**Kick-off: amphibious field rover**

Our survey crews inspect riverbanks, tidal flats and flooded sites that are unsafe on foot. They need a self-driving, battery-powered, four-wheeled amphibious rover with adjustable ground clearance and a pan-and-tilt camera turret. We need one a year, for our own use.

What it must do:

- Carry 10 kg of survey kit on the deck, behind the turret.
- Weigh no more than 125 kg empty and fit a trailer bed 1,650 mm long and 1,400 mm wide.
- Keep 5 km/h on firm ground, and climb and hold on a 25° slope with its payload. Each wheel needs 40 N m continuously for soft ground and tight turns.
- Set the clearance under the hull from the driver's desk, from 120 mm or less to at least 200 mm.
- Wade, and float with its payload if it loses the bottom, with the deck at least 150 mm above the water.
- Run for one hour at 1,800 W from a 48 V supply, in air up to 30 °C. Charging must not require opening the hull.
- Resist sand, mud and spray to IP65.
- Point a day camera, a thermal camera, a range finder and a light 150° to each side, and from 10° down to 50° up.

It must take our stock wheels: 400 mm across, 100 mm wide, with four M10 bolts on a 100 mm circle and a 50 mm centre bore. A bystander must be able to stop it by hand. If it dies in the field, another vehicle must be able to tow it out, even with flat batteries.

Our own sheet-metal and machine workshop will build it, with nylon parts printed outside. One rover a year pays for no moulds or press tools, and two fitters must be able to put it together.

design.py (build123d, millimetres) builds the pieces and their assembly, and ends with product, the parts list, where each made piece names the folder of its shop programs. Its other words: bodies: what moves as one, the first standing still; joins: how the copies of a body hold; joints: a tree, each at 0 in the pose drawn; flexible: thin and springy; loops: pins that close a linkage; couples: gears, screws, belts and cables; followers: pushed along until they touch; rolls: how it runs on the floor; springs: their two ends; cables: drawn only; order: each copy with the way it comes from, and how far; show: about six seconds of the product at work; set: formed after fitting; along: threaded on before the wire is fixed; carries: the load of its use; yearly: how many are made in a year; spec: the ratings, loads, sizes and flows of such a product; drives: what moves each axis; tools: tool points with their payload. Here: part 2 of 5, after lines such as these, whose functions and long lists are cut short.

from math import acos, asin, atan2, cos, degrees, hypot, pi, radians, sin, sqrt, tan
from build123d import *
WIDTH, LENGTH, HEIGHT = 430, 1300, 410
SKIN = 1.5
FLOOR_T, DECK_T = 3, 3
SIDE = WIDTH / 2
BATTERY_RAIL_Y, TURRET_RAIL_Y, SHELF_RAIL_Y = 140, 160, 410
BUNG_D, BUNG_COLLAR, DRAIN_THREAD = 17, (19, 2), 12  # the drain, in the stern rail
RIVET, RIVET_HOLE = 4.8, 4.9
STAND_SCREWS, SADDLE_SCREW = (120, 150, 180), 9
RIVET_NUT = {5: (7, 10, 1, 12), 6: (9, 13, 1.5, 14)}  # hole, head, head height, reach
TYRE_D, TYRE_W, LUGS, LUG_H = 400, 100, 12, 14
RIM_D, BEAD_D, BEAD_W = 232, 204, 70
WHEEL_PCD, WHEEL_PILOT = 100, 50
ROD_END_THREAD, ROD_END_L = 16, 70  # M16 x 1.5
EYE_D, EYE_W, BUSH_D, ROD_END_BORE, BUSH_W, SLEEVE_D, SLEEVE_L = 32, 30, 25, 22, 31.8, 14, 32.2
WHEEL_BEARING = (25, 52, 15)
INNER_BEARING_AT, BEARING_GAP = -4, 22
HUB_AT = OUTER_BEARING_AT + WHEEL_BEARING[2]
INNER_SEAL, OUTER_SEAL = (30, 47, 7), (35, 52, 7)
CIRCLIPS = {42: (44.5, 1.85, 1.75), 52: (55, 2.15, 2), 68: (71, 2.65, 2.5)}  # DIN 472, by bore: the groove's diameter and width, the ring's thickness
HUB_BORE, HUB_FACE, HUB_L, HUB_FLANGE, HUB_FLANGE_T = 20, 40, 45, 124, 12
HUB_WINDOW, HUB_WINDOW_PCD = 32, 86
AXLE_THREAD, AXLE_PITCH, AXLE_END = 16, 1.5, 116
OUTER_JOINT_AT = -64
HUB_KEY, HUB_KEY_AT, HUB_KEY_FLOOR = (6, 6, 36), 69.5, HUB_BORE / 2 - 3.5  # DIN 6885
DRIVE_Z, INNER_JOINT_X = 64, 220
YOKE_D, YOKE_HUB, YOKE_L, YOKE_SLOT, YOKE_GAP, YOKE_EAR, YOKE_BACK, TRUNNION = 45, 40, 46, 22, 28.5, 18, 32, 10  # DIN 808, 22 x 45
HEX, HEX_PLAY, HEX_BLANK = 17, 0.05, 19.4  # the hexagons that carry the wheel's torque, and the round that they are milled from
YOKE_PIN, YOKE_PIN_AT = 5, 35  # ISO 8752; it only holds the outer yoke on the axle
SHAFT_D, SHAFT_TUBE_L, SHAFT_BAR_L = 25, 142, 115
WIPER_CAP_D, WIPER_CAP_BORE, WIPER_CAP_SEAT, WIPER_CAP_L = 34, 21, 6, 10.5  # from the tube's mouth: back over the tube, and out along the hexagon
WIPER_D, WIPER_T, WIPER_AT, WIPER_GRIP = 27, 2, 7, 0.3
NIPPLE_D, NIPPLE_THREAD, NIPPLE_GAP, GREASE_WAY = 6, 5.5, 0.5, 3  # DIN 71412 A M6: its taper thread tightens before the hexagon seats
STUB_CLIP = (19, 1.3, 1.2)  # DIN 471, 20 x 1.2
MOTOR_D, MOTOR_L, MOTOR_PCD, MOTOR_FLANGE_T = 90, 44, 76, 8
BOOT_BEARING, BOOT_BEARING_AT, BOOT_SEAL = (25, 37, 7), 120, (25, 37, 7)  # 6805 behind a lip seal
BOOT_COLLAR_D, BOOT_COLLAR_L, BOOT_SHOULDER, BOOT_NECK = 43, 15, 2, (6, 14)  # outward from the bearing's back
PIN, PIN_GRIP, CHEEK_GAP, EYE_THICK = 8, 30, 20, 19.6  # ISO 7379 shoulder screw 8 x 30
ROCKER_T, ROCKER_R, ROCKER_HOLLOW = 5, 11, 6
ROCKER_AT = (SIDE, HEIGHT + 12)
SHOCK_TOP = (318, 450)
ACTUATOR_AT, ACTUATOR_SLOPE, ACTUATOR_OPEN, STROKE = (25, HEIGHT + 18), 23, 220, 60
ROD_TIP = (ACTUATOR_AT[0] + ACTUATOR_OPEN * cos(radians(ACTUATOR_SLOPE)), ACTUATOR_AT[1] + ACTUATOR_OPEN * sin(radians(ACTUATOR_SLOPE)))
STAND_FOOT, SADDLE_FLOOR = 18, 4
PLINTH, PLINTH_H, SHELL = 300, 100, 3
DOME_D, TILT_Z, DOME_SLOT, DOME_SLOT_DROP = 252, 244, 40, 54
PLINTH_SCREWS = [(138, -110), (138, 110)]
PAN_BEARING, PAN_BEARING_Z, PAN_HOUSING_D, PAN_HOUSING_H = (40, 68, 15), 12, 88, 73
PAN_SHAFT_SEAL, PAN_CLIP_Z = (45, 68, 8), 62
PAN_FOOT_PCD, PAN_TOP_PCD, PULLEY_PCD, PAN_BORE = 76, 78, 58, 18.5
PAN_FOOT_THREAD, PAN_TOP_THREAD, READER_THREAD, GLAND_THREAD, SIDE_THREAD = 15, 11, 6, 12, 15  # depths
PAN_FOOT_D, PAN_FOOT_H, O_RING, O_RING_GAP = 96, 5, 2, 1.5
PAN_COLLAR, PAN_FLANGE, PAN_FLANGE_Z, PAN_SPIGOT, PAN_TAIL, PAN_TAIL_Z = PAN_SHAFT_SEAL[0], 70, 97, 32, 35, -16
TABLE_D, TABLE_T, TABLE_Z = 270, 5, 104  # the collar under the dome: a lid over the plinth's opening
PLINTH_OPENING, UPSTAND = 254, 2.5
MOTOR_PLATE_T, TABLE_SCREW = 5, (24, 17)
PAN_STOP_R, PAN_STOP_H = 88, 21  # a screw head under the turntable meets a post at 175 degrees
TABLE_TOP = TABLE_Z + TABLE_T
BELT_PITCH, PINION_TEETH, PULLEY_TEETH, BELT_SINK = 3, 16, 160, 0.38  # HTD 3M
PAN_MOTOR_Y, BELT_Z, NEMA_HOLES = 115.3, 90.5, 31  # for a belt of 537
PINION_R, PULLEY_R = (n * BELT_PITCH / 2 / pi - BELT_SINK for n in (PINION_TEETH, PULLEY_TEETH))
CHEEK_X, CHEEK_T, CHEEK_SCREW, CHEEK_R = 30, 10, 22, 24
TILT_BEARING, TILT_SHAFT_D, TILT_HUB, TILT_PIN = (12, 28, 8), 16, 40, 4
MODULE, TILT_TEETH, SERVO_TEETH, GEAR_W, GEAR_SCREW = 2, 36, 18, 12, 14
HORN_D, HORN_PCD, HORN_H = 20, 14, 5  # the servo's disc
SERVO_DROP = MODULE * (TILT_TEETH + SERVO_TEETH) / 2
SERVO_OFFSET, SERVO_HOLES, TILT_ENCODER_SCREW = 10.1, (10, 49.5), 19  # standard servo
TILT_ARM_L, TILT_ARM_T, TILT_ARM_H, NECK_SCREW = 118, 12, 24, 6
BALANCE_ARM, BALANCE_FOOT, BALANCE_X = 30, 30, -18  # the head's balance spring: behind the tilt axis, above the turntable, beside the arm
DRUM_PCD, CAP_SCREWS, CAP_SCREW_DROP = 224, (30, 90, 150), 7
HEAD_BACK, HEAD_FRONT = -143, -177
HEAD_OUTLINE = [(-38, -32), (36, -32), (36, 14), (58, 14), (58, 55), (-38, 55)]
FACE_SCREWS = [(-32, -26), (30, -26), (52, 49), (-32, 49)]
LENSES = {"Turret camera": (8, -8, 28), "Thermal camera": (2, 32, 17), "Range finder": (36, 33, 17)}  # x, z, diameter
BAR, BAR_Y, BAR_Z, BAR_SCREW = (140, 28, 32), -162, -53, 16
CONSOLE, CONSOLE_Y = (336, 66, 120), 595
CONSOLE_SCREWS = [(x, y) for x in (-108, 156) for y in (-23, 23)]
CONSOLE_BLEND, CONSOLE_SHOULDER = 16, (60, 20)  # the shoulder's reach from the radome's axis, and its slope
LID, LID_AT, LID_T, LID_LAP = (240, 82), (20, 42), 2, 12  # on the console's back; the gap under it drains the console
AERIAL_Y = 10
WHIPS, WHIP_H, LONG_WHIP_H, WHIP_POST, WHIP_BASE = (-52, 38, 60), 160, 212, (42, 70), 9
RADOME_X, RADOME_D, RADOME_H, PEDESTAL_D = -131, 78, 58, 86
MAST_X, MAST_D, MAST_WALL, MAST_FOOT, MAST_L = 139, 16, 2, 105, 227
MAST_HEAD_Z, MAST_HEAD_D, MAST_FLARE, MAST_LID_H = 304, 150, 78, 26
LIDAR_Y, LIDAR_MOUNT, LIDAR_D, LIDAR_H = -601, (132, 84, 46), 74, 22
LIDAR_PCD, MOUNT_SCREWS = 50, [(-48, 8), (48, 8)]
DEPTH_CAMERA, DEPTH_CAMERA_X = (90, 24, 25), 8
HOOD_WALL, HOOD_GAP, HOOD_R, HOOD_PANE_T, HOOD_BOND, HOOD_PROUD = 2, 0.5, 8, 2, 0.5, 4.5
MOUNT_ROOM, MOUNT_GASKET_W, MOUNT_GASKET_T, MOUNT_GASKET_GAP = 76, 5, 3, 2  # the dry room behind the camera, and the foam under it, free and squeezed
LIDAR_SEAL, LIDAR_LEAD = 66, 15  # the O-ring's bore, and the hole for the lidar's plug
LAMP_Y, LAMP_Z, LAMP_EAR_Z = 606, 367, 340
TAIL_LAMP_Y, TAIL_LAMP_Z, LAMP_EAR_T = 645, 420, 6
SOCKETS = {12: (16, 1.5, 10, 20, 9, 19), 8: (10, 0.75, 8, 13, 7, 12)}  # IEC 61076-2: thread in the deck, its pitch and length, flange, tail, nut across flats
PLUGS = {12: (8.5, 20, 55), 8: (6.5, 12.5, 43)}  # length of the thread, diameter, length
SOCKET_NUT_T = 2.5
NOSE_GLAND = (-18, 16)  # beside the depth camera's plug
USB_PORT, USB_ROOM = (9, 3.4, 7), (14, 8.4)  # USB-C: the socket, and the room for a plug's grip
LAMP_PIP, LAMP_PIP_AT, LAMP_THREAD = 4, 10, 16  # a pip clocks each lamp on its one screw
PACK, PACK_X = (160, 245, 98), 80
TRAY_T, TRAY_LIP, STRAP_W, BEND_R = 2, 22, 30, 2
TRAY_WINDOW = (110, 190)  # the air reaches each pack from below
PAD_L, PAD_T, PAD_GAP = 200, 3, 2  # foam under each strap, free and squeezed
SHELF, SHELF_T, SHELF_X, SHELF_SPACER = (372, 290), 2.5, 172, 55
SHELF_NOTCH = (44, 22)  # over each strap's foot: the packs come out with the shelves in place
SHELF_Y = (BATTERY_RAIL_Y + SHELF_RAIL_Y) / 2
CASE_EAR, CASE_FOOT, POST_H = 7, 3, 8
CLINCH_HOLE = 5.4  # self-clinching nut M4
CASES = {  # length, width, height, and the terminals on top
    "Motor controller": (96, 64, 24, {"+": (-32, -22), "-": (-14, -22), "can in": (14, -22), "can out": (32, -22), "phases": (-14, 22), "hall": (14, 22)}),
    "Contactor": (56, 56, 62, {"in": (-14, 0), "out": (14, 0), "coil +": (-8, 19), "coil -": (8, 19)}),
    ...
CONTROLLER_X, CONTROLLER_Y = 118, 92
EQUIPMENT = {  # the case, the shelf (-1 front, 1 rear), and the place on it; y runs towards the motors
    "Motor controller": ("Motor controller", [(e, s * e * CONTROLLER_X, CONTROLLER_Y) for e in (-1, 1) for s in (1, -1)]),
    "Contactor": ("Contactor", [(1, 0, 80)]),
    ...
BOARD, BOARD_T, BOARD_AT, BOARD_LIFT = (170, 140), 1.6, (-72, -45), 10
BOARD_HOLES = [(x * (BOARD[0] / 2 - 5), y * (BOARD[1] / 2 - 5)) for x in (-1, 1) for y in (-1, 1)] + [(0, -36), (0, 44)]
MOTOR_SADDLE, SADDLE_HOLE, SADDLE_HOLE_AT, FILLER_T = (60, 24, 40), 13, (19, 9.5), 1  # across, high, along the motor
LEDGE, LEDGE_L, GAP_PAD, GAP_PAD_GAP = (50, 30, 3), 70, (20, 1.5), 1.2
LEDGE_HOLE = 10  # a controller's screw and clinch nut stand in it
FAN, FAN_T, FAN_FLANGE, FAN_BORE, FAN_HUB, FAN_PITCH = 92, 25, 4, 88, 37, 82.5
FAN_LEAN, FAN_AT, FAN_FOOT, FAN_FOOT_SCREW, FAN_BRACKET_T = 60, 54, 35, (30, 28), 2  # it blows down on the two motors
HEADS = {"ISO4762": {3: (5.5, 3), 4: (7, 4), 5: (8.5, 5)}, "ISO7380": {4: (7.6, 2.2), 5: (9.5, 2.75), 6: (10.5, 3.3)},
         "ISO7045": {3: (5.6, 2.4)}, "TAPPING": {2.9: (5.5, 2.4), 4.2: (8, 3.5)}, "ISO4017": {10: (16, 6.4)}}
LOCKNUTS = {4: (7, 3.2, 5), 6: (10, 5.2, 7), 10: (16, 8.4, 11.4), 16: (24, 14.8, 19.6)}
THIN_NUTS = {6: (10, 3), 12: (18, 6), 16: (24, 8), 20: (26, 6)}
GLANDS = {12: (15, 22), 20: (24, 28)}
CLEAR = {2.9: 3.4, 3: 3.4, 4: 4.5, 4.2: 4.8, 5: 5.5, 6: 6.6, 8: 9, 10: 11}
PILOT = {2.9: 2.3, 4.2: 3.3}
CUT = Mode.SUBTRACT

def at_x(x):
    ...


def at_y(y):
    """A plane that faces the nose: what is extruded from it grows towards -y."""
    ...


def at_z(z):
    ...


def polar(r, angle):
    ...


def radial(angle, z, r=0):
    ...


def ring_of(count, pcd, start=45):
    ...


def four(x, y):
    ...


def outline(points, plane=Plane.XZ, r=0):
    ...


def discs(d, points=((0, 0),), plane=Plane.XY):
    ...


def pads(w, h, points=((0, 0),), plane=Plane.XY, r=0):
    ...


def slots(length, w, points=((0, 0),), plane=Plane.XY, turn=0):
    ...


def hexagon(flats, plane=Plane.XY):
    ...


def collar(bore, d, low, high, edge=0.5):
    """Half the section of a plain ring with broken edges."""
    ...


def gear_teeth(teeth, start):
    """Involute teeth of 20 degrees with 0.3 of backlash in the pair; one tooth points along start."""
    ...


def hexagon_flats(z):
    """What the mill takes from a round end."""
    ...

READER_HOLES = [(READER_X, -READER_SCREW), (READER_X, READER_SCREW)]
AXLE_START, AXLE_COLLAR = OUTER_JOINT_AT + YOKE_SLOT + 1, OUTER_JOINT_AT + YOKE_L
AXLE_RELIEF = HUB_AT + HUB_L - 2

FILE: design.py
def make_axle():
    stub, track, seat, hub, thread = HEX_BLANK / 2, INNER_SEAL[0] / 2, WHEEL_BEARING[0] / 2, HUB_BORE / 2 - 0.01, AXLE_THREAD / 2
    with BuildPart() as axle:
        revolve(outline([(0, AXLE_START), (stub - 1.5, AXLE_START), (stub, AXLE_START + 1.5), (stub, AXLE_COLLAR), (track - 0.5, AXLE_COLLAR), (track, AXLE_COLLAR + 0.5),
                         (track, INNER_BEARING_AT - 1), (track - 0.5, INNER_BEARING_AT), (seat, INNER_BEARING_AT), (seat, HUB_AT - 1.3), (seat - 0.8, HUB_AT - 0.5),
                         (hub, HUB_AT - 0.5), (hub, AXLE_RELIEF - 0.5), (hub - 0.5, AXLE_RELIEF), (thread - 1.2, AXLE_RELIEF), (thread - 1.2, AXLE_RELIEF + 4),
                         (thread, AXLE_RELIEF + 4), (thread, AXLE_END - 1.2), (thread - 1.2, AXLE_END), (0, AXLE_END)]))
        extrude(hexagon_flats(AXLE_START), AXLE_COLLAR - AXLE_START, mode=CUT)
        extrude(discs(YOKE_PIN, [(0, OUTER_JOINT_AT + YOKE_PIN_AT)], Plane.XZ), HEX, both=True, mode=CUT)
        extrude(slots(HUB_KEY[2] - HUB_KEY[0], HUB_KEY[0], [(0, HUB_KEY_AT)], at_x(HUB_KEY_FLOOR), turn=90), HUB_KEY[1], mode=CUT)
    return axle.part


HUB_KEYWAY = HUB_BORE / 2 + 2.8


def make_hub():
    bore, nose, back = HUB_BORE / 2, OUTER_SEAL[0] / 2, HUB_FACE - HUB_FLANGE_T
    with BuildPart() as hub:
        revolve(outline([(bore + 0.5, 0), (nose - 1, 0), (nose, 1.5), (nose, 12), (22, 13), (22, back), (HUB_FLANGE / 2 - 0.5, back), (HUB_FLANGE / 2, back + 0.5),
                         (HUB_FLANGE / 2, HUB_FACE - 0.5), (HUB_FLANGE / 2 - 0.5, HUB_FACE), (WHEEL_PILOT / 2 - 0.05, HUB_FACE), (WHEEL_PILOT / 2 - 0.05, HUB_L - 0.8),
                         (WHEEL_PILOT / 2 - 0.85, HUB_L), (bore, HUB_L), (bore, 0.5)]))
        extrude(pads(HUB_KEYWAY, HUB_KEY[0], [(HUB_KEYWAY / 2, 0)]), HUB_L, mode=CUT)
        extrude(discs(10, ring_of(4, WHEEL_PCD), at_z(back)), HUB_FLANGE_T, mode=CUT)
        extrude(discs(HUB_WINDOW, ring_of(4, HUB_WINDOW_PCD, 0), at_z(back)), HUB_FLANGE_T, mode=CUT)
    return hub.part


def spacer(bore, d, length):
    with BuildPart() as ring:
        revolve(collar(bore, d, 0, length, 0.3))
    return ring.part


def make_axle_spacer():
    return spacer(WHEEL_BEARING[0] + 0.2, 31, BEARING_GAP)


def make_carrier_spacer():
    return spacer(46, WHEEL_BEARING[1] - 0.2, BEARING_GAP)


def make_gaiter_collar():
    """Stands still in the gaiter's neck. Its lip seal keeps the water from its bearing and from the gaiter"""
    r, seat, step = BOOT_COLLAR_D / 2, BOOT_BEARING[1] / 2, BOOT_NECK[0] - 2
    with BuildPart() as ring:
        revolve(outline([(seat - 1.5, -BOOT_SHOULDER), (r + 1, -BOOT_SHOULDER), (r + 1, step), (r, step + 1), (r, BOOT_COLLAR_L - 0.5), (r - 0.5, BOOT_COLLAR_L),
                         (seat + 0.4, BOOT_COLLAR_L), (seat, BOOT_COLLAR_L - 0.7), (seat, 0), (seat - 1.5, 0)]))  # seat of a 6805 bearing and its seal
    return ring.part


def make_wiper_cap():
    """Closes the mouth of a cardan shaft's tube: the hexagon slides through the wiper, and through a ring of grease behind it"""
    r, seat, bore, groove = WIPER_CAP_D / 2, SHAFT_D / 2 + 0.03, WIPER_CAP_BORE / 2, WIPER_D / 2
    with BuildPart() as cap:
        revolve(outline([(seat + 0.5, -WIPER_CAP_SEAT), (r - 0.5, -WIPER_CAP_SEAT), (r, 0.5 - WIPER_CAP_SEAT), (r, WIPER_CAP_L), (bore, WIPER_CAP_L), (bore, WIPER_AT + WIPER_T),
                         (groove, WIPER_AT + WIPER_T), (groove, WIPER_AT), (bore, WIPER_AT), (bore, 0), (seat, 0), (seat, 0.5 - WIPER_CAP_SEAT)]))
        extrude(discs(NIPPLE_D, [(0, WIPER_AT / 2)], Plane.YZ), r, mode=CUT)
    return cap.part


def make_wiper():
    with BuildPart() as wiper:
        extrude(discs(WIPER_D + WIPER_GRIP), WIPER_T)
        extrude(hexagon(HEX - WIPER_GRIP), WIPER_T, mode=CUT)
    return wiper.part


# ---------------------------------------------------------------- ride height
ROCKER_PINS = [(x - ROCKER_AT[0], z - ROCKER_AT[1]) for x, z in (ROCKER_AT, SHOCK_TOP, ROD_TIP)]


def make_rocker_plate():
    with BuildPart() as plate:
        with BuildSketch():
            with BuildLine():
                Polyline(*ROCKER_PINS)
                SagittaArc(ROCKER_PINS[2], ROCKER_PINS[0], ROCKER_HOLLOW)
            make_face()
            offset(amount=ROCKER_R)
        extrude(amount=ROCKER_T)
        with BuildSketch() as window:
            Polygon(*ROCKER_PINS, align=None)
            offset(amount=-12)
            fillet(window.vertices(), 4)
        extrude(amount=ROCKER_T, mode=CUT)
        extrude(discs(PIN, ROCKER_PINS), ROCKER_T, mode=CUT)
    return plate.part


STAND_BUSH = (PIN, 12, 16)


def make_rocker_stand():
    r, tail = ROCKER_AT[1] - HEIGHT, STAND_SCREWS[0] - 12 - ROCKER_AT[0]
    with BuildPart() as stand:
        with BuildSketch(Plane.XZ) as side:
            Circle(r)
            with Locations((tail / 2, STAND_FOOT / 2 - r)):
                Rectangle(-tail, STAND_FOOT)
            fillet(side.vertices().sort_by_distance((-r, STAND_FOOT - r, 0))[0], 8)
            Circle(STAND_BUSH[1] / 2, mode=CUT)
        extrude(amount=EYE_THICK / 2, both=True)
        extrude(discs(CLEAR[6], [(x - ROCKER_AT[0], 0) for x in STAND_SCREWS]), r, both=True, mode=CUT)
    return stand.part


def make_actuator_saddle():
    """The fork on the centre line that takes the tails of two actuators."""
    x, z = ACTUATOR_AT[0], ACTUATOR_AT[1] - HEIGHT
    with BuildPart() as saddle:
        extrude(slots(2 * x, 2 * ROCKER_R, [(0, z)], Plane.XZ), PIN_GRIP / 2, both=True)
        extrude(pads(2 * (x + ROCKER_R), PIN_GRIP), z)
        extrude(pads(4 * x, CHEEK_GAP, plane=at_z(SADDLE_FLOOR)), 2 * z, mode=CUT)
        extrude(discs(PIN, [(-x, z), (x, z)], Plane.XZ), PIN_GRIP, both=True, mode=CUT)
        extrude(discs(CLEAR[6], [(-SADDLE_SCREW, 0), (SADDLE_SCREW, 0)]), SADDLE_FLOOR, mode=CUT)
    return saddle.part


# ---------------------------------------------------------------- turret
PAN_SHOULDER = 31
PAN_GAP = PAN_CLIP_Z - PAN_BEARING_Z - 2 * PAN_BEARING[2]
PAN_THREAD_Z = 1
PULLEY_HOLES, TABLE_HOLES = ring_of(4, PULLEY_PCD, 0), four(*TABLE_SCREW)


def make_pan_housing():
    r, seat = PAN_HOUSING_D / 2, PAN_BEARING[1] / 2
    groove, wide, _ = CIRCLIPS[PAN_BEARING[1]]
    with BuildPart() as housing:
        revolve(outline([(PAN_SHOULDER, 0), (r, 0), (r, O_RING_GAP), (PAN_FOOT_D / 2, O_RING_GAP), (PAN_FOOT_D / 2, PAN_FOOT_H), (r, PAN_FOOT_H),
                         (r, PAN_HOUSING_H - 0.5), (r - 0.5, PAN_HOUSING_H), (seat + 0.5, PAN_HOUSING_H),
                         (seat, PAN_HOUSING_H - 0.5), (seat, PAN_CLIP_Z + wide), (groove / 2, PAN_CLIP_Z + wide), (groove / 2, PAN_CLIP_Z), (seat, PAN_CLIP_Z),
                         (seat, PAN_BEARING_Z), (PAN_SHOULDER, PAN_BEARING_Z)]))  # seat of the 6008 bearings and the shaft seal
        extrude(discs(5, ring_of(4, PAN_FOOT_PCD)), PAN_FOOT_THREAD, mode=CUT)
        extrude(discs(3, READER_HOLES), READER_THREAD, mode=CUT)
        extrude(discs(4, ring_of(4, PAN_TOP_PCD), at_z(PAN_HOUSING_H)), -PAN_TOP_THREAD, mode=CUT)
    return housing.part


def make_pan_shaft():
    bore, tail, seat = PAN_BORE / 2, PAN_TAIL / 2, PAN_BEARING[0] / 2
    with BuildPart() as shaft:
        revolve(outline([(bore, PAN_TAIL_Z), (tail - 0.5, PAN_TAIL_Z), (tail, PAN_TAIL_Z + 0.5), (tail, PAN_THREAD_Z), (seat - 1.2, PAN_THREAD_Z), (seat, PAN_THREAD_Z + 1.2),
                         (seat, PAN_CLIP_Z), (PAN_COLLAR / 2 - 0.7, PAN_CLIP_Z), (PAN_COLLAR / 2, PAN_CLIP_Z + 2), (PAN_COLLAR / 2, PAN_FLANGE_Z), (PAN_FLANGE / 2, PAN_FLANGE_Z),
                         (PAN_FLANGE / 2, TABLE_Z), (PAN_SPIGOT / 2 - 0.1, TABLE_Z), (PAN_SPIGOT / 2 - 0.1, TABLE_TOP - 0.5), (PAN_SPIGOT / 2 - 0.6, TABLE_TOP),
                         (10, TABLE_TOP), (10, TABLE_TOP - GLAND_THREAD), (bore, TABLE_TOP - GLAND_THREAD)]))  # M40 x 1.5 for a KM8 nut; M20 x 1.5 for the gland
        extrude(discs(4, PULLEY_HOLES + TABLE_HOLES, at_z(PAN_FLANGE_Z)), TABLE_Z - PAN_FLANGE_Z, mode=CUT)
    return shaft.part


def make_pan_inner_spacer():
    return spacer(PAN_BEARING[0] + 0.2, 46, PAN_GAP)


def make_pan_outer_spacer():
    return spacer(62, PAN_BEARING[1] - 0.2, PAN_GAP)


def make_motor_plate():
    """Keeps the shaft seal in and carries the stepper in slots that tension the belt"""
    with BuildPart() as plate:
        with BuildSketch() as shape:
            Circle(PAN_HOUSING_D / 2 + 2)
            with Locations((0, PAN_MOTOR_Y / 2 + 12.5)):
                RectangleRounded(48, PAN_MOTOR_Y + 25, 5)
            with Locations((0, -PAN_STOP_R / 2)):
                SlotCenterToCenter(PAN_STOP_R, 20, rotation=90)
        extrude(amount=MOTOR_PLATE_T)
        extrude(discs(2 * PAN_SHOULDER), MOTOR_PLATE_T, mode=CUT)
        extrude(pads(PAN_HOUSING_D, 10, [(-PAN_HOUSING_D / 2, 0)]), MOTOR_PLATE_T, mode=CUT)  # no water stands on the seal
        extrude(discs(CLEAR[4], ring_of(4, PAN_TOP_PCD)), MOTOR_PLATE_T, mode=CUT)
        extrude(discs(4, [(0, -PAN_STOP_R)]), MOTOR_PLATE_T, mode=CUT)
        extrude(slots(3, 22.4, [(0, PAN_MOTOR_Y)], turn=90), MOTOR_PLATE_T, mode=CUT)  # NEMA 17
        extrude(slots(3, 3.6, [(x, PAN_MOTOR_Y + y) for x, y in four(NEMA_HOLES / 2, NEMA_HOLES / 2)], turn=90), MOTOR_PLATE_T, mode=CUT)
    return plate.part


PULLEY_Z = BELT_Z - 7.5


def make_pan_pulley():
    with BuildPart() as pulley:
        extrude(discs(2 * PULLEY_R, plane=at_z(PULLEY_Z)), PAN_FLANGE_Z - PULLEY_Z)
        with BuildSketch(at_z(PULLEY_Z)), PolarLocations(PULLEY_R, PULLEY_TEETH):
            SlotOverall(2.6, 2)  # HTD 3M grooves
        extrude(amount=PAN_FLANGE_Z - PULLEY_Z, mode=CUT)
        extrude(discs(2 * PULLEY_R + 5, plane=at_z(PULLEY_Z)), 2.5)
        with BuildSketch(at_z(PAN_FLANGE_Z)):
            Circle(PULLEY_R - 6)
            Circle(PAN_FLANGE / 2 + 1, mode=CUT)
        extrude(amount=-10, mode=CUT)
        extrude(discs(20, ring_of(6, PULLEY_R + PAN_FLANGE / 2 - 5), at_z(PULLEY_Z)), 4, mode=CUT)
        extrude(discs(PAN_COLLAR + 0.3, plane=at_z(PULLEY_Z)), PAN_FLANGE_Z - PULLEY_Z, mode=CUT)
        extrude(discs(CLEAR[4], PULLEY_HOLES, at_z(PULLEY_Z)), PAN_FLANGE_Z - PULLEY_Z, mode=CUT)
    return pulley.part


CHEEK_HOLES = four(CHEEK_X + CHEEK_T / 2, CHEEK_SCREW)


def make_turntable():
    """Sheds what falls through the dome's slot over its rim, clear of the plinth's opening."""
    with BuildPart() as table:
        extrude(discs(TABLE_D), TABLE_T)
        extrude(discs(PAN_SPIGOT), TABLE_T, mode=CUT)
        extrude(discs(CLEAR[4], TABLE_HOLES), TABLE_T, mode=CUT)
        extrude(discs(4, [(0, PAN_STOP_R), *ring_of(4, DRUM_PCD)]), TABLE_T, mode=CUT)
        extrude(discs(CLEAR[5], CHEEK_HOLES), TABLE_T, mode=CUT)
    return table.part


CHEEK_H, TILT_SEAT = TILT_Z - TABLE_TOP, TILT_BEARING[1] - 0.02
SERVO_MID = CHEEK_H - SERVO_DROP - SERVO_OFFSET
SERVO_SCREWS = [(x, SERVO_MID + y) for x, y in four(SERVO_HOLES[0] / 2, SERVO_HOLES[1] / 2)]
ENCODER_SCREWS = [(-TILT_ENCODER_SCREW, CHEEK_H), (TILT_ENCODER_SCREW, CHEEK_H)]


def make_cheek():
    """One side of the tilt yoke. Either takes the servo, the other the encoder and the balance spring"""
    with BuildPart() as cheek:
        extrude(outline([(-34, 0), (34, 0), (CHEEK_R, CHEEK_H), (-CHEEK_R, CHEEK_H)], Plane.XY), CHEEK_T)
        extrude(discs(2 * CHEEK_R, [(0, CHEEK_H)]), CHEEK_T)
        extrude(discs(TILT_SEAT, [(0, CHEEK_H)]), TILT_BEARING[2], mode=CUT)  # seat of a 6001 bearing
        extrude(discs(24, [(0, CHEEK_H)]), CHEEK_T, mode=CUT)
        extrude(pads(28, 41.2, [(0, SERVO_MID)], r=3.5), CHEEK_T, mode=CUT)
        extrude(discs(3, SERVO_SCREWS + ENCODER_SCREWS), CHEEK_T, mode=CUT)
        extrude(discs(4, [(0, BALANCE_FOOT)]), CHEEK_T, mode=CUT)
        extrude(discs(5, [(-CHEEK_SCREW, CHEEK_T / 2), (CHEEK_SCREW, CHEEK_T / 2)], Plane.XZ), -SIDE_THREAD, mode=CUT)
    return cheek.part


TILT_SHAFT_END = CHEEK_X + CHEEK_T - 1


def make_tilt_shaft():
    r, seat = TILT_SHAFT_D / 2 - 0.01, TILT_BEARING[0] / 2
    half = [(r, CHEEK_X - 0.5), (r - 0.5, CHEEK_X), (seat, CHEEK_X), (seat, TILT_SHAFT_END - 0.5), (seat - 0.5, TILT_SHAFT_END), (0, TILT_SHAFT_END)]
    with BuildPart() as shaft:
        revolve(outline([(x, -z) for x, z in half[::-1]] + half))
        extrude(discs(TILT_PIN, plane=Plane.YZ), TILT_SHAFT_D, both=True, mode=CUT)
    return shaft.part


def make_tilt_arm():
    with BuildPart() as arm:
        extrude(discs(TILT_HUB), TILT_ARM_T)
        extrude(pads(TILT_ARM_L, TILT_ARM_H, [(TILT_ARM_L / 2, 0)]), TILT_ARM_T)
        extrude(slots(BALANCE_ARM, 14, [(-BALANCE_ARM / 2, 0)]), TILT_ARM_T)
        extrude(discs(TILT_SHAFT_D), TILT_ARM_T, mode=CUT)
        extrude(discs(4, [(-BALANCE_ARM, 0), (-GEAR_SCREW, 0), (GEAR_SCREW, 0)]), TILT_ARM_T, mode=CUT)
        extrude(discs(TILT_PIN, [(0, TILT_ARM_T / 2)], Plane.XZ), TILT_HUB, both=True, mode=CUT)
        extrude(discs(4, [(-NECK_SCREW, TILT_ARM_T / 2), (NECK_SCREW, TILT_ARM_T / 2)], at_x(TILT_ARM_L)), -SIDE_THREAD, mode=CUT)
    return arm.part


def make_tilt_gear():
    with BuildPart() as gear:
        extrude(gear_teeth(TILT_TEETH, 0), GEAR_W)
        extrude(discs(TILT_SHAFT_D + 0.3), GEAR_W, mode=CUT)
        extrude(discs(CLEAR[4], [(0, -GEAR_SCREW), (0, GEAR_SCREW)]), GEAR_W, mode=CUT)
    return gear.part


def make_servo_gear():
    with BuildPart() as gear:
        extrude(gear_teeth(SERVO_TEETH, 90 + 180 / SERVO_TEETH), GEAR_W)
        extrude(discs(HORN_D + 0.3, plane=at_z(GEAR_W)), -HORN_H, mode=CUT)
        extrude(discs(CLEAR[3], ring_of(4, HORN_PCD)), GEAR_W, mode=CUT)
        extrude(discs(6.5), GEAR_W, mode=CUT)
    return gear.part


def make_plinth_half():
    with BuildPart() as half:
        extrude(pads(PLINTH, PLINTH, r=2), PLINTH_H)
        chamfer(half.edges().group_by(Axis.Z)[-1], 1)
        extrude(pads(PLINTH - 2 * SHELL, PLINTH - 2 * SHELL), PLINTH_H - SHELL, mode=CUT)
        extrude(pads(20, 20, PLINTH_SCREWS), 18)
        extrude(discs(PILOT[4.2], PLINTH_SCREWS), 18, mode=CUT)
        extrude(discs(PLINTH_OPENING + 2 * SHELL, plane=at_z(PLINTH_H)), UPSTAND)
        extrude(discs(PLINTH_OPENING), PLINTH_H + UPSTAND, mode=CUT)
        extrude(discs(5, [(-8, 56), (8, 56)], Plane.YZ), PLINTH, mode=CUT)
        extrude(pads(12, 6, [(-60, 0), (60, 0)], Plane.YZ), PLINTH, mode=CUT)  # drains
        split(bisect_by=at_x(0.5))
    return half.part


CAP_SEAT = DOME_D / 2 - 0.6


def make_drum():
    """The lower part of the dome; its top is at the tilt axis."""
    with BuildPart() as drum:
        extrude(discs(DOME_D), -CHEEK_H)
        chamfer(drum.edges().group_by(Axis.Z)[-1], 0.6)
        extrude(discs(DOME_D - 2 * SHELL), -CHEEK_H, mode=CUT)
        extrude(discs(25, ring_of(4, DRUM_PCD), at_z(-CHEEK_H)), 4)
        extrude(discs(CLEAR[4], ring_of(4, DRUM_PCD), at_z(-CHEEK_H)), 4, mode=CUT)
        for plane in (Plane.YZ, Plane.XZ):
            extrude(pads(12, 6, [(0, -CHEEK_H)], plane), DOME_D, both=True, mode=CUT)  # scuppers
        extrude(pads(DOME_SLOT, 2 * DOME_SLOT_DROP, plane=Plane.XZ, r=4), DOME_D, mode=CUT)
        for angle in CAP_SCREWS:
            extrude(discs(CLEAR[2.9], plane=radial(angle, -CAP_SCREW_DROP, DOME_D / 2)), -2 * SHELL, mode=CUT)
            extrude(discs(6.5, plane=radial(angle, -CAP_SCREW_DROP, CAP_SEAT)), SHELL, mode=CUT)
    return drum.part


def make_dome_cap():
    r, lip = DOME_D / 2, DOME_D / 2 - SHELL - 0.3
    inner = r - SHELL
    with BuildPart() as cap:
        with BuildSketch(Plane.XZ):
            with BuildLine():
                ThreePointArc((r, 0), polar(r, 45), (0, r))
                Line((0, r), (0, inner))
                ThreePointArc((0, inner), polar(inner, 45), polar(inner, 5))
                Polyline(polar(inner, 5), (lip - 6, 2), (lip - 6, -2 * CAP_SCREW_DROP), (lip - 1, -2 * CAP_SCREW_DROP), (lip, 1 - 2 * CAP_SCREW_DROP), (lip, 0), (r, 0))
            make_face()
        revolve()
        extrude(pads(DOME_SLOT, DOME_D, [(0, 45 - r)], at_z(-r), r=4), DOME_D, mode=CUT)
        for angle in CAP_SCREWS:
            extrude(discs(PILOT[2.9], plane=radial(angle, -CAP_SCREW_DROP, r)), -12, mode=CUT)
    return cap.part


NECK_CABLE_X, NECK_SLOT, BAR_TAB_T = 12, (10, 8), 6

CAMERA_PORT = (NECK_CABLE_X - LENSES["Turret camera"][0], 1 - LENSES["Turret camera"][1])  # in line with the slot


def make_sensor_head():
    """The camera box, with its neck for the tilt arm and a tab for the light bar; the origin is on the tilt axis."""
    floor, neck = HEAD_BACK - SHELL, 10 - TILT_ARM_L
    with BuildPart() as head:
        extrude(outline(HEAD_OUTLINE, at_y(HEAD_BACK), r=3), HEAD_BACK - HEAD_FRONT)
        with BuildSketch(at_y(floor)):
            Polygon(*HEAD_OUTLINE, align=None)
            offset(amount=-2.5, kind=Kind.INTERSECTION)
            with Locations(*FACE_SCREWS):
                Rectangle(8, 8, mode=CUT)
        extrude(amount=floor - HEAD_FRONT, mode=CUT)
        extrude(pads(DOME_SLOT - 4, TILT_ARM_H + 6, plane=at_y(neck), r=3), neck - HEAD_BACK)
        extrude(pads(TILT_ARM_T + 0.4, TILT_ARM_H + 0.4, plane=at_y(neck)), neck + TILT_ARM_L, mode=CUT)
        extrude(outline([(-25, HEAD_OUTLINE[0][1]), (-25, BAR_Z - 26), (25, BAR_Z - 26), (25, HEAD_OUTLINE[0][1])], at_y(BAR_Y)), -BAR_TAB_T)
        extrude(discs(CLEAR[4], [(0, -NECK_SCREW), (0, NECK_SCREW)], at_y(neck)), neck - floor, mode=CUT)
        extrude(slots(*NECK_SLOT, [(NECK_CABLE_X, 0)], at_y(neck), turn=90), neck - floor, mode=CUT)  # the camera's USB-C plug passes, and its grip stays in here
        extrude(discs(CLEAR[4], [(-BAR_SCREW, BAR_Z), (BAR_SCREW, BAR_Z)], at_y(BAR_Y)), -BAR_TAB_T, mode=CUT)
        extrude(discs(5, [(-20, BAR_Y - 8)], at_z(HEAD_OUTLINE[0][1])), SHELL, mode=CUT)
        extrude(discs(PILOT[2.9], FACE_SCREWS, at_y(HEAD_FRONT)), -10, mode=CUT)
    return head.part


def make_sensor_face():
    with BuildPart() as face:
        extrude(outline(HEAD_OUTLINE, at_y(HEAD_FRONT), r=3), SHELL)
        chamfer(face.edges().group_by(Axis.Y)[0], 0.8)
        extrude(discs(CLEAR[2.9], FACE_SCREWS, at_y(HEAD_FRONT)), SHELL, mode=CUT)
        for x, z, d in LENSES.values():
            extrude(discs(d + 0.3, [(x, z)], at_y(HEAD_FRONT)), SHELL, mode=CUT)
    return face.part


# ---------------------------------------------------------------- console, mast and nose
WHIP_POST_TOP = CONSOLE[2] + WHIP_POST[1]
TAIL_CABLE, ACTUATOR_LEAD_Z = (17, 26), 42
LID_SCREWS = [(LID_AT[0] + x, LID_AT[1] + z) for x, z in four((LID[0] - LID_LAP) / 2, (LID[1] - LID_LAP) / 2)]


def console_section(x, inset=0):
    """Its top edge towards the bow is bevelled, and the bevel is blended in."""
    y, top = CONSOLE[1] / 2 - inset, CONSOLE[2] - inset
    with BuildSketch(at_x(x)) as section:
        Polygon((-y, 0), (y, 0), (y, top), (24 - y - inset / 2, top), (-y, top - 22 + inset / 2), align=None)
        fillet(section.vertices().sort_by_distance((-y, top, 0))[:2], CONSOLE_BLEND - inset)
    return section.sketch


def make_console():
    length, depth, height = CONSOLE
    x, y, block = length / 2, depth / 2, MAST_X - 22  # solid round the mast's socket
    (reach, slope), mast = CONSOLE_SHOULDER, [(MAST_X, AERIAL_Y)]
    with BuildPart() as console:
        extrude(console_section(x), RADOME_X - reach - x)
        extrude(pads(x + reach - RADOME_X, depth, [((x + RADOME_X - reach) / 2, 0)], r=6), height, mode=Mode.INTERSECT)
        extrude(outline([(RADOME_X - reach, -height), (x, -height), (x, height - 36), (x - 30, height + 36), (RADOME_X - reach + slope + 36, height + 36),
                         (RADOME_X - reach, height - slope)], r=CONSOLE_BLEND), depth, both=True, mode=Mode.INTERSECT)
        extrude(discs(PEDESTAL_D, [(RADOME_X, 0)]), height)
        extrude(discs(RADOME_D - 2 * SHELL - 0.4, [(RADOME_X, 0)], at_z(height)), 6)
        extrude(discs(WHIP_POST[0], [(0, AERIAL_Y)], at_z(height)), WHIP_POST[1] - 6)
        loft([discs(WHIP_POST[0], [(0, AERIAL_Y)], at_z(WHIP_POST_TOP - 6)).face(), discs(WHIP_POST[0] - 14, [(0, AERIAL_Y)], at_z(WHIP_POST_TOP)).face()])
        extrude(console_section(RADOME_X, SHELL), block - RADOME_X, mode=CUT)
        extrude(pads(length - 2 * SHELL, depth - 2 * SHELL, r=SHELL), height - 40, mode=CUT)
        extrude(pads(2 * (reach - SHELL), depth - 2 * SHELL, [(RADOME_X, 0)], r=SHELL), height - slope - SHELL, mode=CUT)
        extrude(discs(PEDESTAL_D - 2 * SHELL, [(RADOME_X, 0)]), height - SHELL, mode=CUT)
        loft([discs(28, mast, at_z(height)).face(), discs(22, mast, at_z(height + 28)).face()])
        extrude(pads(LID[0] - 2 * LID_LAP, LID[1], [(LID_AT[0], LID_AT[1] - LID_LAP / 2)], at_y(y), r=4), SHELL, mode=CUT)  # a hand reaches plugs and glands here
        extrude(pads(LID_LAP, LID_LAP, LID_SCREWS, at_y(y)), LID_LAP)
        extrude(pads(18, 18, CONSOLE_SCREWS), 16)
        extrude(discs(PILOT[4.2], CONSOLE_SCREWS), 16, mode=CUT)
        extrude(discs(PILOT[2.9], LID_SCREWS, at_y(y)), LID_LAP - 2, mode=CUT)
        extrude(discs(MAST_D + 0.3, mast, at_z(MAST_FOOT)), height, mode=CUT)
        extrude(discs(MAST_D - 2 * MAST_WALL, [(MAST_X, AERIAL_Y), (RADOME_X, 0)], at_z(height - 40)), height, mode=CUT)
        extrude(discs(WHIP_POST[0] - 16, [(0, AERIAL_Y)], at_z(height - SHELL)), WHIP_POST[1], mode=CUT)
        extrude(discs(CLEAR[6], [(w, AERIAL_Y) for w in (0, *WHIPS)], at_z(height - SHELL)), height, mode=CUT)
        extrude(discs(PLUGS[8][1] + 1.5, [TAIL_CABLE], Plane.YZ), length, both=True, mode=CUT)  # the tail lamps' plugs pass
        extrude(discs(PLUGS[12][1] + 8, [(0, ACTUATOR_LEAD_Z)], Plane.XZ), depth, mode=CUT)  # one actuator's plug passes beside the other's lead
    return console.part


def make_console_lid():
    with BuildPart() as lid:
        extrude(pads(*LID, [LID_AT], Plane.XZ, r=4), -LID_T)
        extrude(discs(CLEAR[2.9], LID_SCREWS, Plane.XZ), -LID_T, mode=CUT)
    return lid.part


def make_radome():
    with BuildPart() as radome:
        extrude(discs(RADOME_D), RADOME_H)
        fillet(radome.edges().group_by(Axis.Z)[-1], 5)
        extrude(discs(RADOME_D - 2 * SHELL), RADOME_H - SHELL, mode=CUT)
    return radome.part


def make_mast():
    with BuildPart() as mast:
        extrude(discs(MAST_D), MAST_L)
        extrude(discs(MAST_D - 2 * MAST_WALL), MAST_L, mode=CUT)
    return mast.part


MAST_SOCKET = MAST_FOOT + MAST_L - MAST_HEAD_Z


def make_mast_head():
    """A trumpet from the mast out to the satellite antenna's ground plane."""
    r, lip = MAST_HEAD_D / 2, MAST_HEAD_D / 2 - SHELL - 0.2
    with BuildPart() as head:
        with BuildSketch(Plane.XZ):
            with BuildLine():
                Polyline((MAST_D / 2 - MAST_WALL, MAST_FLARE + 4), (MAST_D / 2 - MAST_WALL, MAST_SOCKET), (MAST_D / 2 + 0.15, MAST_SOCKET), (MAST_D / 2 + 0.15, 0), (17, 0), (17, 12))
                ThreePointArc((17, 12), (30, 48), (56, MAST_FLARE - 8))
                Polyline((56, MAST_FLARE - 8), (r, MAST_FLARE - 3), (r, MAST_FLARE), (lip, MAST_FLARE), (lip, MAST_FLARE + 4), (MAST_D / 2 - MAST_WALL, MAST_FLARE + 4))
            make_face()
        revolve()
        revolve(outline([(0, 38), (14, 38), (26, 52), (44, 68), (44, MAST_FLARE + 4), (0, MAST_FLARE + 4)]), mode=CUT)
    return head.part


def make_mast_lid():
    with BuildPart() as lid:
        extrude(discs(MAST_HEAD_D), MAST_LID_H)
        fillet(lid.edges().group_by(Axis.Z)[-1], 4)
        extrude(discs(MAST_HEAD_D - 2 * SHELL), MAST_LID_H - SHELL, mode=CUT)
    return lid.part


HOOD_W, HOOD_H, HOOD_L = DEPTH_CAMERA[0] + 2 * (HOOD_GAP + HOOD_WALL), DEPTH_CAMERA[2] + 2 * (HOOD_GAP + HOOD_WALL), DEPTH_CAMERA[1] + HOOD_GAP
DEPTH_CAMERA_Y, DEPTH_CAMERA_Z = HOOD_L + HOOD_PANE_T - HOOD_PROUD - LIDAR_MOUNT[1] / 2, HOOD_GAP + HOOD_H / 2
ROOM_FRONT, ROOM_BACK = DEPTH_CAMERA_Y + SHELL, LIDAR_MOUNT[1] / 2 - SHELL


def mount_room(grow=0):
    return pads(MOUNT_ROOM + 2 * grow, ROOM_BACK - ROOM_FRONT + 2 * grow, [(0, (ROOM_BACK + ROOM_FRONT) / 2)], r=6 + grow)


def make_lidar_mount():
    """Its room is dry: the hood shuts it in front, an O-ring under the lidar above, and a gasket on the deck below."""
    length, depth, height = LIDAR_MOUNT
    with BuildPart() as mount:
        extrude(pads(length, depth, r=26), height)
        fillet(mount.edges().group_by(Axis.Z)[-1], 4)
        extrude(mount_room(), height - SHELL, mode=CUT)
        extrude(pads(length - 2 * SHELL, ROOM_BACK - ROOM_FRONT, [(0, (ROOM_BACK + ROOM_FRONT) / 2)], at_z(height - SHELL), r=26 - SHELL), -height / 2, mode=CUT)
        extrude(mount_room(), MOUNT_GASKET_GAP + SHELL)  # the ledge that presses the gasket
        extrude(mount_room(1 - MOUNT_GASKET_W), MOUNT_GASKET_GAP + SHELL, mode=CUT)
        extrude(mount_room(1.5), MOUNT_GASKET_GAP, mode=CUT)
        extrude(pads(2 * (HOOD_W + HOOD_GAP), 2 * (HOOD_H + 2 * HOOD_GAP), [(DEPTH_CAMERA_X + HOOD_W / 2, 0)], at_y(DEPTH_CAMERA_Y), r=HOOD_R + HOOD_GAP), depth, mode=CUT)
        extrude(discs(CLEAR[3], [(DEPTH_CAMERA_X + x, DEPTH_CAMERA_Z) for x in (-22.5, 22.5)], at_y(ROOM_FRONT)), SHELL, mode=CUT)
        extrude(pads(*USB_ROOM, [(DEPTH_CAMERA_X, DEPTH_CAMERA_Z)], at_y(ROOM_FRONT), r=2), SHELL, mode=CUT)
        extrude(discs(CLEAR[3], [(-LIDAR_PCD / 2, 0), (LIDAR_PCD / 2, 0)]), height, mode=CUT)
        extrude(discs(LIDAR_LEAD, [NOSE_GLAND]), height, mode=CUT)
        revolve(pads(1.3 * O_RING, 2 * O_RING_GAP, [((LIDAR_SEAL + 1.3 * O_RING) / 2, height)], Plane.XZ), mode=CUT)
        extrude(discs(PILOT[4.2], MOUNT_SCREWS), 16, mode=CUT)
    return mount.part


def make_mount_gasket():
    with BuildPart() as gasket:
        extrude(mount_room(1), MOUNT_GASKET_T)
        extrude(mount_room(1 - MOUNT_GASKET_W), MOUNT_GASKET_T, mode=CUT)
    return gasket.part


def make_camera_hood(length=HOOD_L - HOOD_BOND):
    """Shuts the depth camera in. It is bedded on the mount in silicone, which a blade parts."""
    with BuildPart() as hood:
        extrude(pads(HOOD_W, HOOD_H, plane=Plane.XZ, r=HOOD_R), length)
        extrude(pads(HOOD_W - 2 * HOOD_WALL, HOOD_H - 2 * HOOD_WALL, plane=Plane.XZ, r=HOOD_R - HOOD_WALL), length, mode=CUT)
    return hood.part


def make_hood_pane():
    """Passes infrared, and lies close before the lenses, so that it throws none of the projector's light back into them."""
    with BuildPart() as pane:
        extrude(pads(HOOD_W, HOOD_H, plane=Plane.XZ, r=HOOD_R), HOOD_PANE_T)
    return pane.part


def make_lamp_ear():
    with BuildPart() as ear:
        with BuildSketch(Plane.YZ):
            with Locations((LAMP_Y, (LAMP_EAR_Z + TAIL_LAMP_Z) / 2)):
                SlotCenterToCenter(TAIL_LAMP_Z - LAMP_EAR_Z, 22, rotation=90)
            with Locations(((LAMP_Y + TAIL_LAMP_Y) / 2, TAIL_LAMP_Z)):
                SlotCenterToCenter(TAIL_LAMP_Y - LAMP_Y, 22)
            with Locations((LAMP_Y, LAMP_EAR_Z), (LAMP_Y, LAMP_Z), (TAIL_LAMP_Y, TAIL_LAMP_Z)):
                Circle(CLEAR[6] / 2, mode=CUT)
            with Locations((TAIL_LAMP_Y - LAMP_PIP_AT, TAIL_LAMP_Z)):
                Circle(LAMP_PIP / 2 + 0.1, mode=CUT)
        extrude(amount=LAMP_EAR_T)
    return ear.part


# ---------------------------------------------------------------- inside the hull
TRAY = (2 * PACK_X + PACK[0] + 2 * (TRAY_T + BEND_R), 2 * BATTERY_RAIL_Y + 16)
STRAP_HALF, STRAP_H = PACK[1] / 2 + 0.5, PACK[2] + PAD_GAP + TRAY_T


def make_battery_tray():
    with BuildPart() as tray:
        extrude(pads(TRAY[0], 4 * TRAY_LIP, [(0, 2 * TRAY_LIP)], Plane.XZ, r=BEND_R + TRAY_T), TRAY[1] / 2, both=True)
        extrude(pads(TRAY[0] - 2 * TRAY_T, 4 * TRAY_LIP, [(0, 2 * TRAY_LIP + TRAY_T)], Plane.XZ, r=BEND_R), TRAY[1] / 2, both=True, mode=CUT)
        split(bisect_by=at_z(TRAY_LIP), keep=Keep.BOTTOM)
        extrude(discs(CLEAR[5], four(PACK_X, BATTERY_RAIL_Y)), TRAY_T, mode=CUT)
        extrude(pads(*TRAY_WINDOW, [(-PACK_X, 0), (PACK_X, 0)], r=15), TRAY_T, mode=CUT)
    return tray.part


def make_battery_strap():
    y, foot = STRAP_HALF + TRAY_T / 2, TRAY[1] / 2
    half = [(foot, TRAY_T / 2), (y, TRAY_T / 2), (y, STRAP_H - TRAY_T / 2)]
    with BuildPart() as strap:
        with BuildLine(Plane.YZ) as path:
            FilletPolyline(*half, *[(-a, b) for a, b in half[::-1]], radius=BEND_R + TRAY_T / 2)
        sweep(pads(STRAP_W, TRAY_T, [(0, TRAY_T / 2)], at_y(foot)), path.wire())
        extrude(discs(CLEAR[5], [(0, -BATTERY_RAIL_Y), (0, BATTERY_RAIL_Y)]), TRAY_T, mode=CUT)
    return strap.part


def make_battery_pad():
    with BuildPart() as pad:
        extrude(pads(STRAP_W, PAD_L, r=2), PAD_T)
    return pad.part


SHELF_HOLES = four(SHELF_X, SHELF_Y - BATTERY_RAIL_Y)
FAN_FOOT_HOLES = [(s * FAN_FOOT_SCREW[0], -FAN_FOOT_SCREW[1]) for s in (-1, 1)]
FAN_HOLES = four(FAN_PITCH / 2, FAN_PITCH / 2)
FAN_SEAT = Plane(Pos(0, 0, FAN_BRACKET_T + BEND_R) * Rot(FAN_LEAN, 0, 0) * Pos(0, FAN_AT, -BEND_R))
LEDGE_HOLE_X = CONTROLLER_X + CASES["Motor controller"][0] / 2 + CASE_EAR


def case_screws(end):
    return [(x + s * (CASES[case][0] / 2 + CASE_EAR), y) for case, places in EQUIPMENT.values() for e, x, y in places if e == end for s in (-1, 1)]


def clinch_nuts(end):
    return case_screws(end) + [(x, SHELF[1] / 2 + y) for x, y in FAN_FOOT_HOLES]


def shelf(end):
    """Also leads the heat of two motor controllers to the ledges on the walls"""
    with BuildPart() as plate:
        extrude(pads(*SHELF, r=5), -SHELF_T)
        extrude(pads(SHELF_NOTCH[0], 2 * SHELF_NOTCH[1], [(x, -SHELF[1] / 2) for x in (-PACK_X, PACK_X)], r=5), -SHELF_T, mode=CUT)
        extrude(discs(CLEAR[5], SHELF_HOLES), -SHELF_T, mode=CUT)
        extrude(discs(CLINCH_HOLE, clinch_nuts(end)), -SHELF_T, mode=CUT)
        if end < 0:
            extrude(discs(3, [(BOARD_AT[0] + x, BOARD_AT[1] + y) for x, y in BOARD_HOLES]), -SHELF_T, mode=CUT)
            extrude(pads(56, 90, [(BOARD_AT[0] + x, BOARD_AT[1]) for x in (-40, 40)], r=10), -SHELF_T, mode=CUT)  # air for the board's underside
    return plate.part


def make_logic_shelf():
    return shelf(-1)


def make_power_shelf():
    return shelf(1)


def make_heat_ledge():
    """An angle on the side wall, under the edge of a shelf"""
    w, h, wall = LEDGE
    with BuildPart() as ledge:
        extrude(outline([(0, 0), (w, 0), (w, wall), (wall, wall), (wall, h), (0, h)], Plane.XY), LEDGE_L / 2, both=True)
        extrude(discs(LEDGE_HOLE, [(SIDE - SKIN - LEDGE_HOLE_X, 0)], Plane.XZ), -wall, mode=CUT)
    return ledge.part


def make_motor_saddle():
    """Leads a motor's heat into the floor, and carries no load; the origin is on the motor's axis"""
    (w, h, length), foot = MOTOR_SADDLE, FLOOR_T - DRIVE_Z
    with BuildPart() as saddle:
        extrude(pads(w, h, [(0, foot + h / 2)]), length)
        extrude(discs(MOTOR_D + 2 * FILLER_T), length, mode=CUT)
        extrude(discs(SADDLE_HOLE, [(s * SADDLE_HOLE_AT[0], foot + SADDLE_HOLE_AT[1]) for s in (-1, 1)]), length, mode=CUT)
    return saddle.part


def make_fan_bracket():
    """The origin is under the start of its bend"""
    middle = FAN_BRACKET_T / 2
    with BuildPart() as bracket:
        with BuildLine(Plane.YZ) as path:
            Line((-FAN_FOOT, middle), (0, middle))
            fold = CenterArc((0, FAN_BRACKET_T + BEND_R), BEND_R + middle, -90, FAN_LEAN)
            PolarLine(fold @ 1, FAN_AT + FAN / 2 + 4, FAN_LEAN)
        sweep(pads(FAN + 8, FAN_BRACKET_T, [(0, middle)], at_y(-FAN_FOOT)), path.wire())
        extrude(discs(FAN_BORE, plane=FAN_SEAT), -FAN_BRACKET_T, mode=CUT)
        extrude(discs(CLEAR[4], FAN_HOLES, FAN_SEAT), -FAN_BRACKET_T, mode=CUT)
        extrude(discs(CLEAR[4], FAN_FOOT_HOLES), FAN_BRACKET_T, mode=CUT)
    return bracket.part


def make_control_board():
    with BuildPart() as board:
        extrude(pads(*BOARD), BOARD_T)
        extrude(discs(3.2, BOARD_HOLES), BOARD_T, mode=CUT)
    return board.part


# ---------------------------------------------------------------- bought: fasteners, bearings and seals
def make_screw(standard, d, length):
    across, high = HEADS[standard][d]
    r, tip = across / 2, 0.8 * d if standard == "TAPPING" else 0.1 * d
    with BuildPart() as screw:
        revolve(outline([(0, -length), (0.1 * d if standard == "TAPPING" else 0.4 * d, -length), (d / 2, tip - length), (d / 2, 0), (0, 0)]))
        if standard == "ISO4017":
            extrude(hexagon(across), high)
        else:
            crown = [(r, high - 0.3), (r - 0.3, high)] if standard == "ISO4762" else [(r, 0.2 * high), (0.8 * r, 0.65 * high), (0.45 * r, high)]
            revolve(outline([(0, 0), (r, 0), *crown, (0, high)]))
            extrude(hexagon(0.6 * d, at_z(high)), -0.55 * high, mode=CUT)
    return screw.part


def make_set_screw(d, length):
    with BuildPart() as screw:
        revolve(outline([(0, -length), (0.4 * d, -length), (d / 2, 0.1 * d - length), (d / 2, 0), (0, 0)]))
        extrude(hexagon(d / 2), -0.4 * length, mode=CUT)
    return screw.part


def make_shoulder_screw():
    r = PIN / 2 - 0.02
    with BuildPart() as screw:
        revolve(outline([(0, 5.5), (6, 5.5), (6.5, 5), (6.5, 0), (r, 0), (r, -PIN_GRIP), (3, -PIN_GRIP), (3, -PIN_GRIP - 10.4), (2.4, -PIN_GRIP - 11), (0, -PIN_GRIP - 11)]))
        extrude(hexagon(4, at_z(5.5)), -3.3, mode=CUT)
    return screw.part


def make_locknut(d):
    flats, high, top = LOCKNUTS[d]
    with BuildPart() as nut:
        extrude(hexagon(flats), high)
        revolve(outline([(0, high), (0.47 * flats, high), (0.4 * flats, top), (0, top)]))
        extrude(discs(d), top, mode=CUT)
    return nut.part


def make_thin_nut(d):
    with BuildPart() as nut:
        extrude(hexagon(THIN_NUTS[d][0]), THIN_NUTS[d][1])
        extrude(discs(d), THIN_NUTS[d][1], mode=CUT)
    return nut.part


def make_ring(bore, d, length):
    with BuildPart() as ring:
        extrude(discs(d), length)
        if bore:
            extrude(discs(bore), length, mode=CUT)
    return ring.part


def make_rivet(grip):
    r = RIVET / 2
    with BuildPart() as rivet:
        revolve(outline([(0, 0.8), (1.4, 0.8), (1.4, 2), (3.3, 1.6), (5, 0.7), (5, 0), (r, 0), (r, -grip), (3.4, -grip), (3.5, -grip - 1.9), (r, -grip - RIVET), (0, -grip - RIVET)]))
    return rivet.part


def make_rivet_nut(d):
    hole, head, high, reach = RIVET_NUT[d]
    with BuildPart() as nut:
        revolve(outline([(d / 2 + 0.3, high), (head / 2, high), (head / 2, 0), (hole / 2 - 0.05, 0), (hole / 2 - 0.05, -reach), (d / 2, -reach), (d / 2, d + 0.5 - reach),
                         (d / 2 + 0.3, d + 0.5 - reach)]))
    return nut.part


def make_clinch_nut():
    with BuildPart() as nut:
        revolve(outline([(2, -0.9), (CLINCH_HOLE / 2, -0.9), (CLINCH_HOLE / 2, 0), (3.95, 0), (3.95, 2), (2, 2)]))
    return nut.part


def make_o_ring(bore):
    with BuildPart() as ring:
        Torus((bore + O_RING) / 2, O_RING / 2)
    return ring.part


def make_inner_ring(bore, d, w):
    return make_ring(bore, bore + 0.32 * (d - bore), w)


def make_outer_ring(bore, d, w):
    shield, land = bore / 2 + 0.16 * (d - bore) + 0.05, d / 2 - 0.16 * (d - bore)
    with BuildPart() as ring:
        revolve(outline([(land, 0), (d / 2, 0), (d / 2, w), (land, w), (land, w - 0.3), (shield, w - 0.3), (shield, 0.3), (land, 0.3)]))
    return ring.part


def make_lip_seal(bore, d, w):
    a, b = bore / 2, d / 2
    with BuildPart() as seal:
        revolve(outline([(a + 1, 0), (b, 0), (b, w), (b - 1.5, w), (b - 1.5, 1.5), (a + 2.5, 1.5), (a + 2.5, w - 1), (a + 1, w - 1), (a, w - 2), (a + 1, w - 3.5)]))
    return seal.part


def make_circlip(bore):
    groove, _, thick = CIRCLIPS[bore]
    r = groove / 2 - 3.6
    lugs = [(sqrt(r * r - 64), y) for y in (-8, 8)]
    with BuildPart() as clip:
        extrude(discs(groove), thick)
        extrude(discs(bore - 5.5, [(0.8, 0)]), thick, mode=CUT)
        extrude(discs(7, lugs), thick)
        extrude(discs(2.5, lugs), thick, mode=CUT)
        extrude(pads(20, 9, [(r, 0)]), thick, mode=CUT)
    return clip.part


def make_shaft_circlip():
    groove, _, thick = STUB_CLIP
    lugs = [(10.9, y) for y in (-3.8, 3.8)]
    with BuildPart() as clip:
        extrude(discs(groove + 4.2, [(-0.5, 0)]), thick)
        extrude(discs(4, lugs), thick)
        extrude(discs(groove), thick, mode=CUT)
        extrude(discs(2, lugs), thick, mode=CUT)
        extrude(pads(groove, 3.4, [(groove / 2, 0)]), thick, mode=CUT)
    return clip.part


def make_spring_pin():
    r = YOKE_PIN / 2
    with BuildPart() as pin:
        revolve(outline([(r - 1, 0), (r - 0.5, 0), (r, -1), (r, 1 - YOKE_HUB), (r - 0.5, -YOKE_HUB), (r - 1, -YOKE_HUB)]))
        extrude(pads(YOKE_PIN, 0.6, [(r, 0)]), -YOKE_HUB, mode=CUT)
    return pin.part


def make_key(w, h, length):
    with BuildPart() as key:
        extrude(slots(length - w, w, plane=Plane.YZ, turn=90), h)
    return key.part


def make_gland(d):
    flats, high = GLANDS[d]
    with BuildPart() as gland:
        extrude(discs(d), -8 if d < 20 else -10)
        extrude(hexagon(flats), 3.5)
        revolve(outline([(0, 3.5), (d / 2, 3.5), (d / 2, 5.5), (0.55 * flats, 5.5), (0.55 * flats, high - 5), (0.4 * flats, high), (0, high)]))
        extrude(discs(0.55 * d), high, both=True, mode=CUT)
        if d == 20:
            extrude(discs(15, plane=at_z(5.5)), -high, mode=CUT)  # a plug passes the body; the split insert closes round its lead afterwards
    return gland.part


def make_deck_socket(size):
    """Fitted from inside the hull; its flange and sealing ring bear at z = 0."""
    thread, _, high, flange, tail, _ = SOCKETS[size]
    with BuildPart() as socket:
        revolve(outline([(0, -tail), (size / 2, -tail), (size / 2, -2.5), (flange / 2, -2.5), (flange / 2, 0), (thread / 2, 0), (thread / 2, high), (size / 2, high), (size / 2, 1), (0, 1)]))
    return socket.part


def make_socket_nut(size):
    with BuildPart() as nut:
        extrude(hexagon(SOCKETS[size][5]), SOCKET_NUT_T)
        extrude(discs(SOCKETS[size][0]), SOCKET_NUT_T, mode=CUT)
    return nut.part


def make_cable_plug(size):
    """The origin is the shoulder of its screwed ring."""
    reach, d, length = PLUGS[size]
    with BuildPart() as body:
        revolve(outline([(0, -reach), (size / 2, -reach), (size / 2, 0), (d / 2, 0), (d / 2, 0.6 * length), (0.3 * d, length - reach), (0, length - reach)]))
    return body.part


def make_vent():
    with BuildPart() as plug:
        extrude(discs(12), -10)
        extrude(hexagon(17), 4)
        revolve(outline([(0, 4), (8, 4), (8, 19), (7, 20), (0, 20)]))
    return plug.part


def make_drain_plug():
    r = DRAIN_THREAD / 2
    with BuildPart() as plug:
        revolve(outline([(0, -12), (r - 1, -12), (r, -11), (r, 0), (8.5, 0), (8.5, 2.5), (8, 3), (0, 3)]))
        extrude(hexagon(6, at_z(3)), -7, mode=CUT)
    return plug.part


def make_grease_nipple():
    r = NIPPLE_D / 2
    with BuildPart() as nipple:
        revolve(outline([(0, -NIPPLE_THREAD), (r - 0.6, -NIPPLE_THREAD), (r, 0.6 - NIPPLE_THREAD), (r, 3), (2.45, 4.4), (2.45, 5.8), (3.25, 6.8), (3.25, 7.9), (1.6, 10.5), (0, 10.5)]))
        extrude(hexagon(7), 3)
        extrude(discs(2.5, plane=at_z(3)), -3 - NIPPLE_THREAD, mode=CUT)
    return nipple.part


def make_eye_bolt(d, length):
    r = d / 2
    with BuildPart() as bolt:
        revolve(outline([(0, -length), (r - 0.75, -length), (r, 0.75 - length), (r, 0), (10, 0), (10, 2.7), (2.2, 6), (0, 6)]))
        with Locations(Plane((0, 0, 18), z_dir=(0, 1, 0))):
            Torus(14, 4)
    return bolt.part


def make_standoff():
    with BuildPart() as standoff:
        extrude(hexagon(5.5), BOARD_LIFT)
        extrude(discs(3), -6)
        extrude(discs(3, plane=at_z(BOARD_LIFT)), -7, mode=CUT)
    return standoff.part


def make_shaft_nut():
    with BuildPart() as nut:
        revolve(outline([(20, 0), (29, 0), (29, 6), (24, 9), (20, 9)]))
        extrude(pads(6, 6, ring_of(4, 59, 0)), 9, mode=CUT)
    return nut.part


# ---------------------------------------------------------------- bought: running gear
def make_rod_end():
    with BuildPart() as end:
        revolve(collar(ROD_END_BORE, EYE_D, -EYE_W / 2, EYE_W / 2))
        extrude(discs(ROD_END_THREAD, plane=at_x(-EYE_D / 2 + 3)), EYE_D / 2 - 3 - ROD_END_L)
    return end.part


def make_tyre():
    r, half, bead, flange = TYRE_D / 2 - LUG_H, TYRE_W / 2, BEAD_D / 2, RIM_D / 2
    lug = [(-34, -5), (-16, -9), (22, 32), (30, half + 8), (4, half + 8), (0, 36)]
    with BuildPart() as tyre:
        for k in range(2 * LUGS):
            angle = (k + 0.5) * 180 / LUGS
            root = Plane((*polar(r - 50, angle), 0), x_dir=(*polar(1, angle + 90), 0), z_dir=(*polar(1, angle), 0))
            extrude(outline([(u, v * (-1) ** k) for u, v in lug], root), LUG_H + 52, dir=root.z_dir)
        with BuildSketch(Plane.XZ):
            with BuildLine():
                ThreePointArc((r - 4, -half - 1), (r + LUG_H, 0), (r - 4, half + 1))
                Polyline((r - 4, half + 1), (r - 26, half + 3), (r - 38, half - 5), (r - 38, 5 - half), (r - 26, -half - 3), (r - 4, -half - 1))
            make_face()
        revolve(mode=Mode.INTERSECT)
        with BuildSketch(Plane.XZ):
            with BuildLine():
                Polyline((flange + 1, -BEAD_W / 2), (bead, -BEAD_W / 2), (bead, BEAD_W / 2), (flange + 1, BEAD_W / 2))
                for s in (-1, 1):
                    ThreePointArc((flange + 1, s * BEAD_W / 2), (150, s * half), (r - 16, s * (half - 6)))
                ThreePointArc((r - 16, 6 - half), (r, 0), (r - 16, half - 6))
            make_face()
        revolve()
        revolve(outline([(bead - 1, -20), (flange + 4, -28), (150, 8 - half), (r - 18, 14 - half), (r - 8, 0), (r - 18, half - 14), (150, half - 8), (flange + 4, 28), (bead - 1, 20)]), mode=CUT)
    return tyre.part
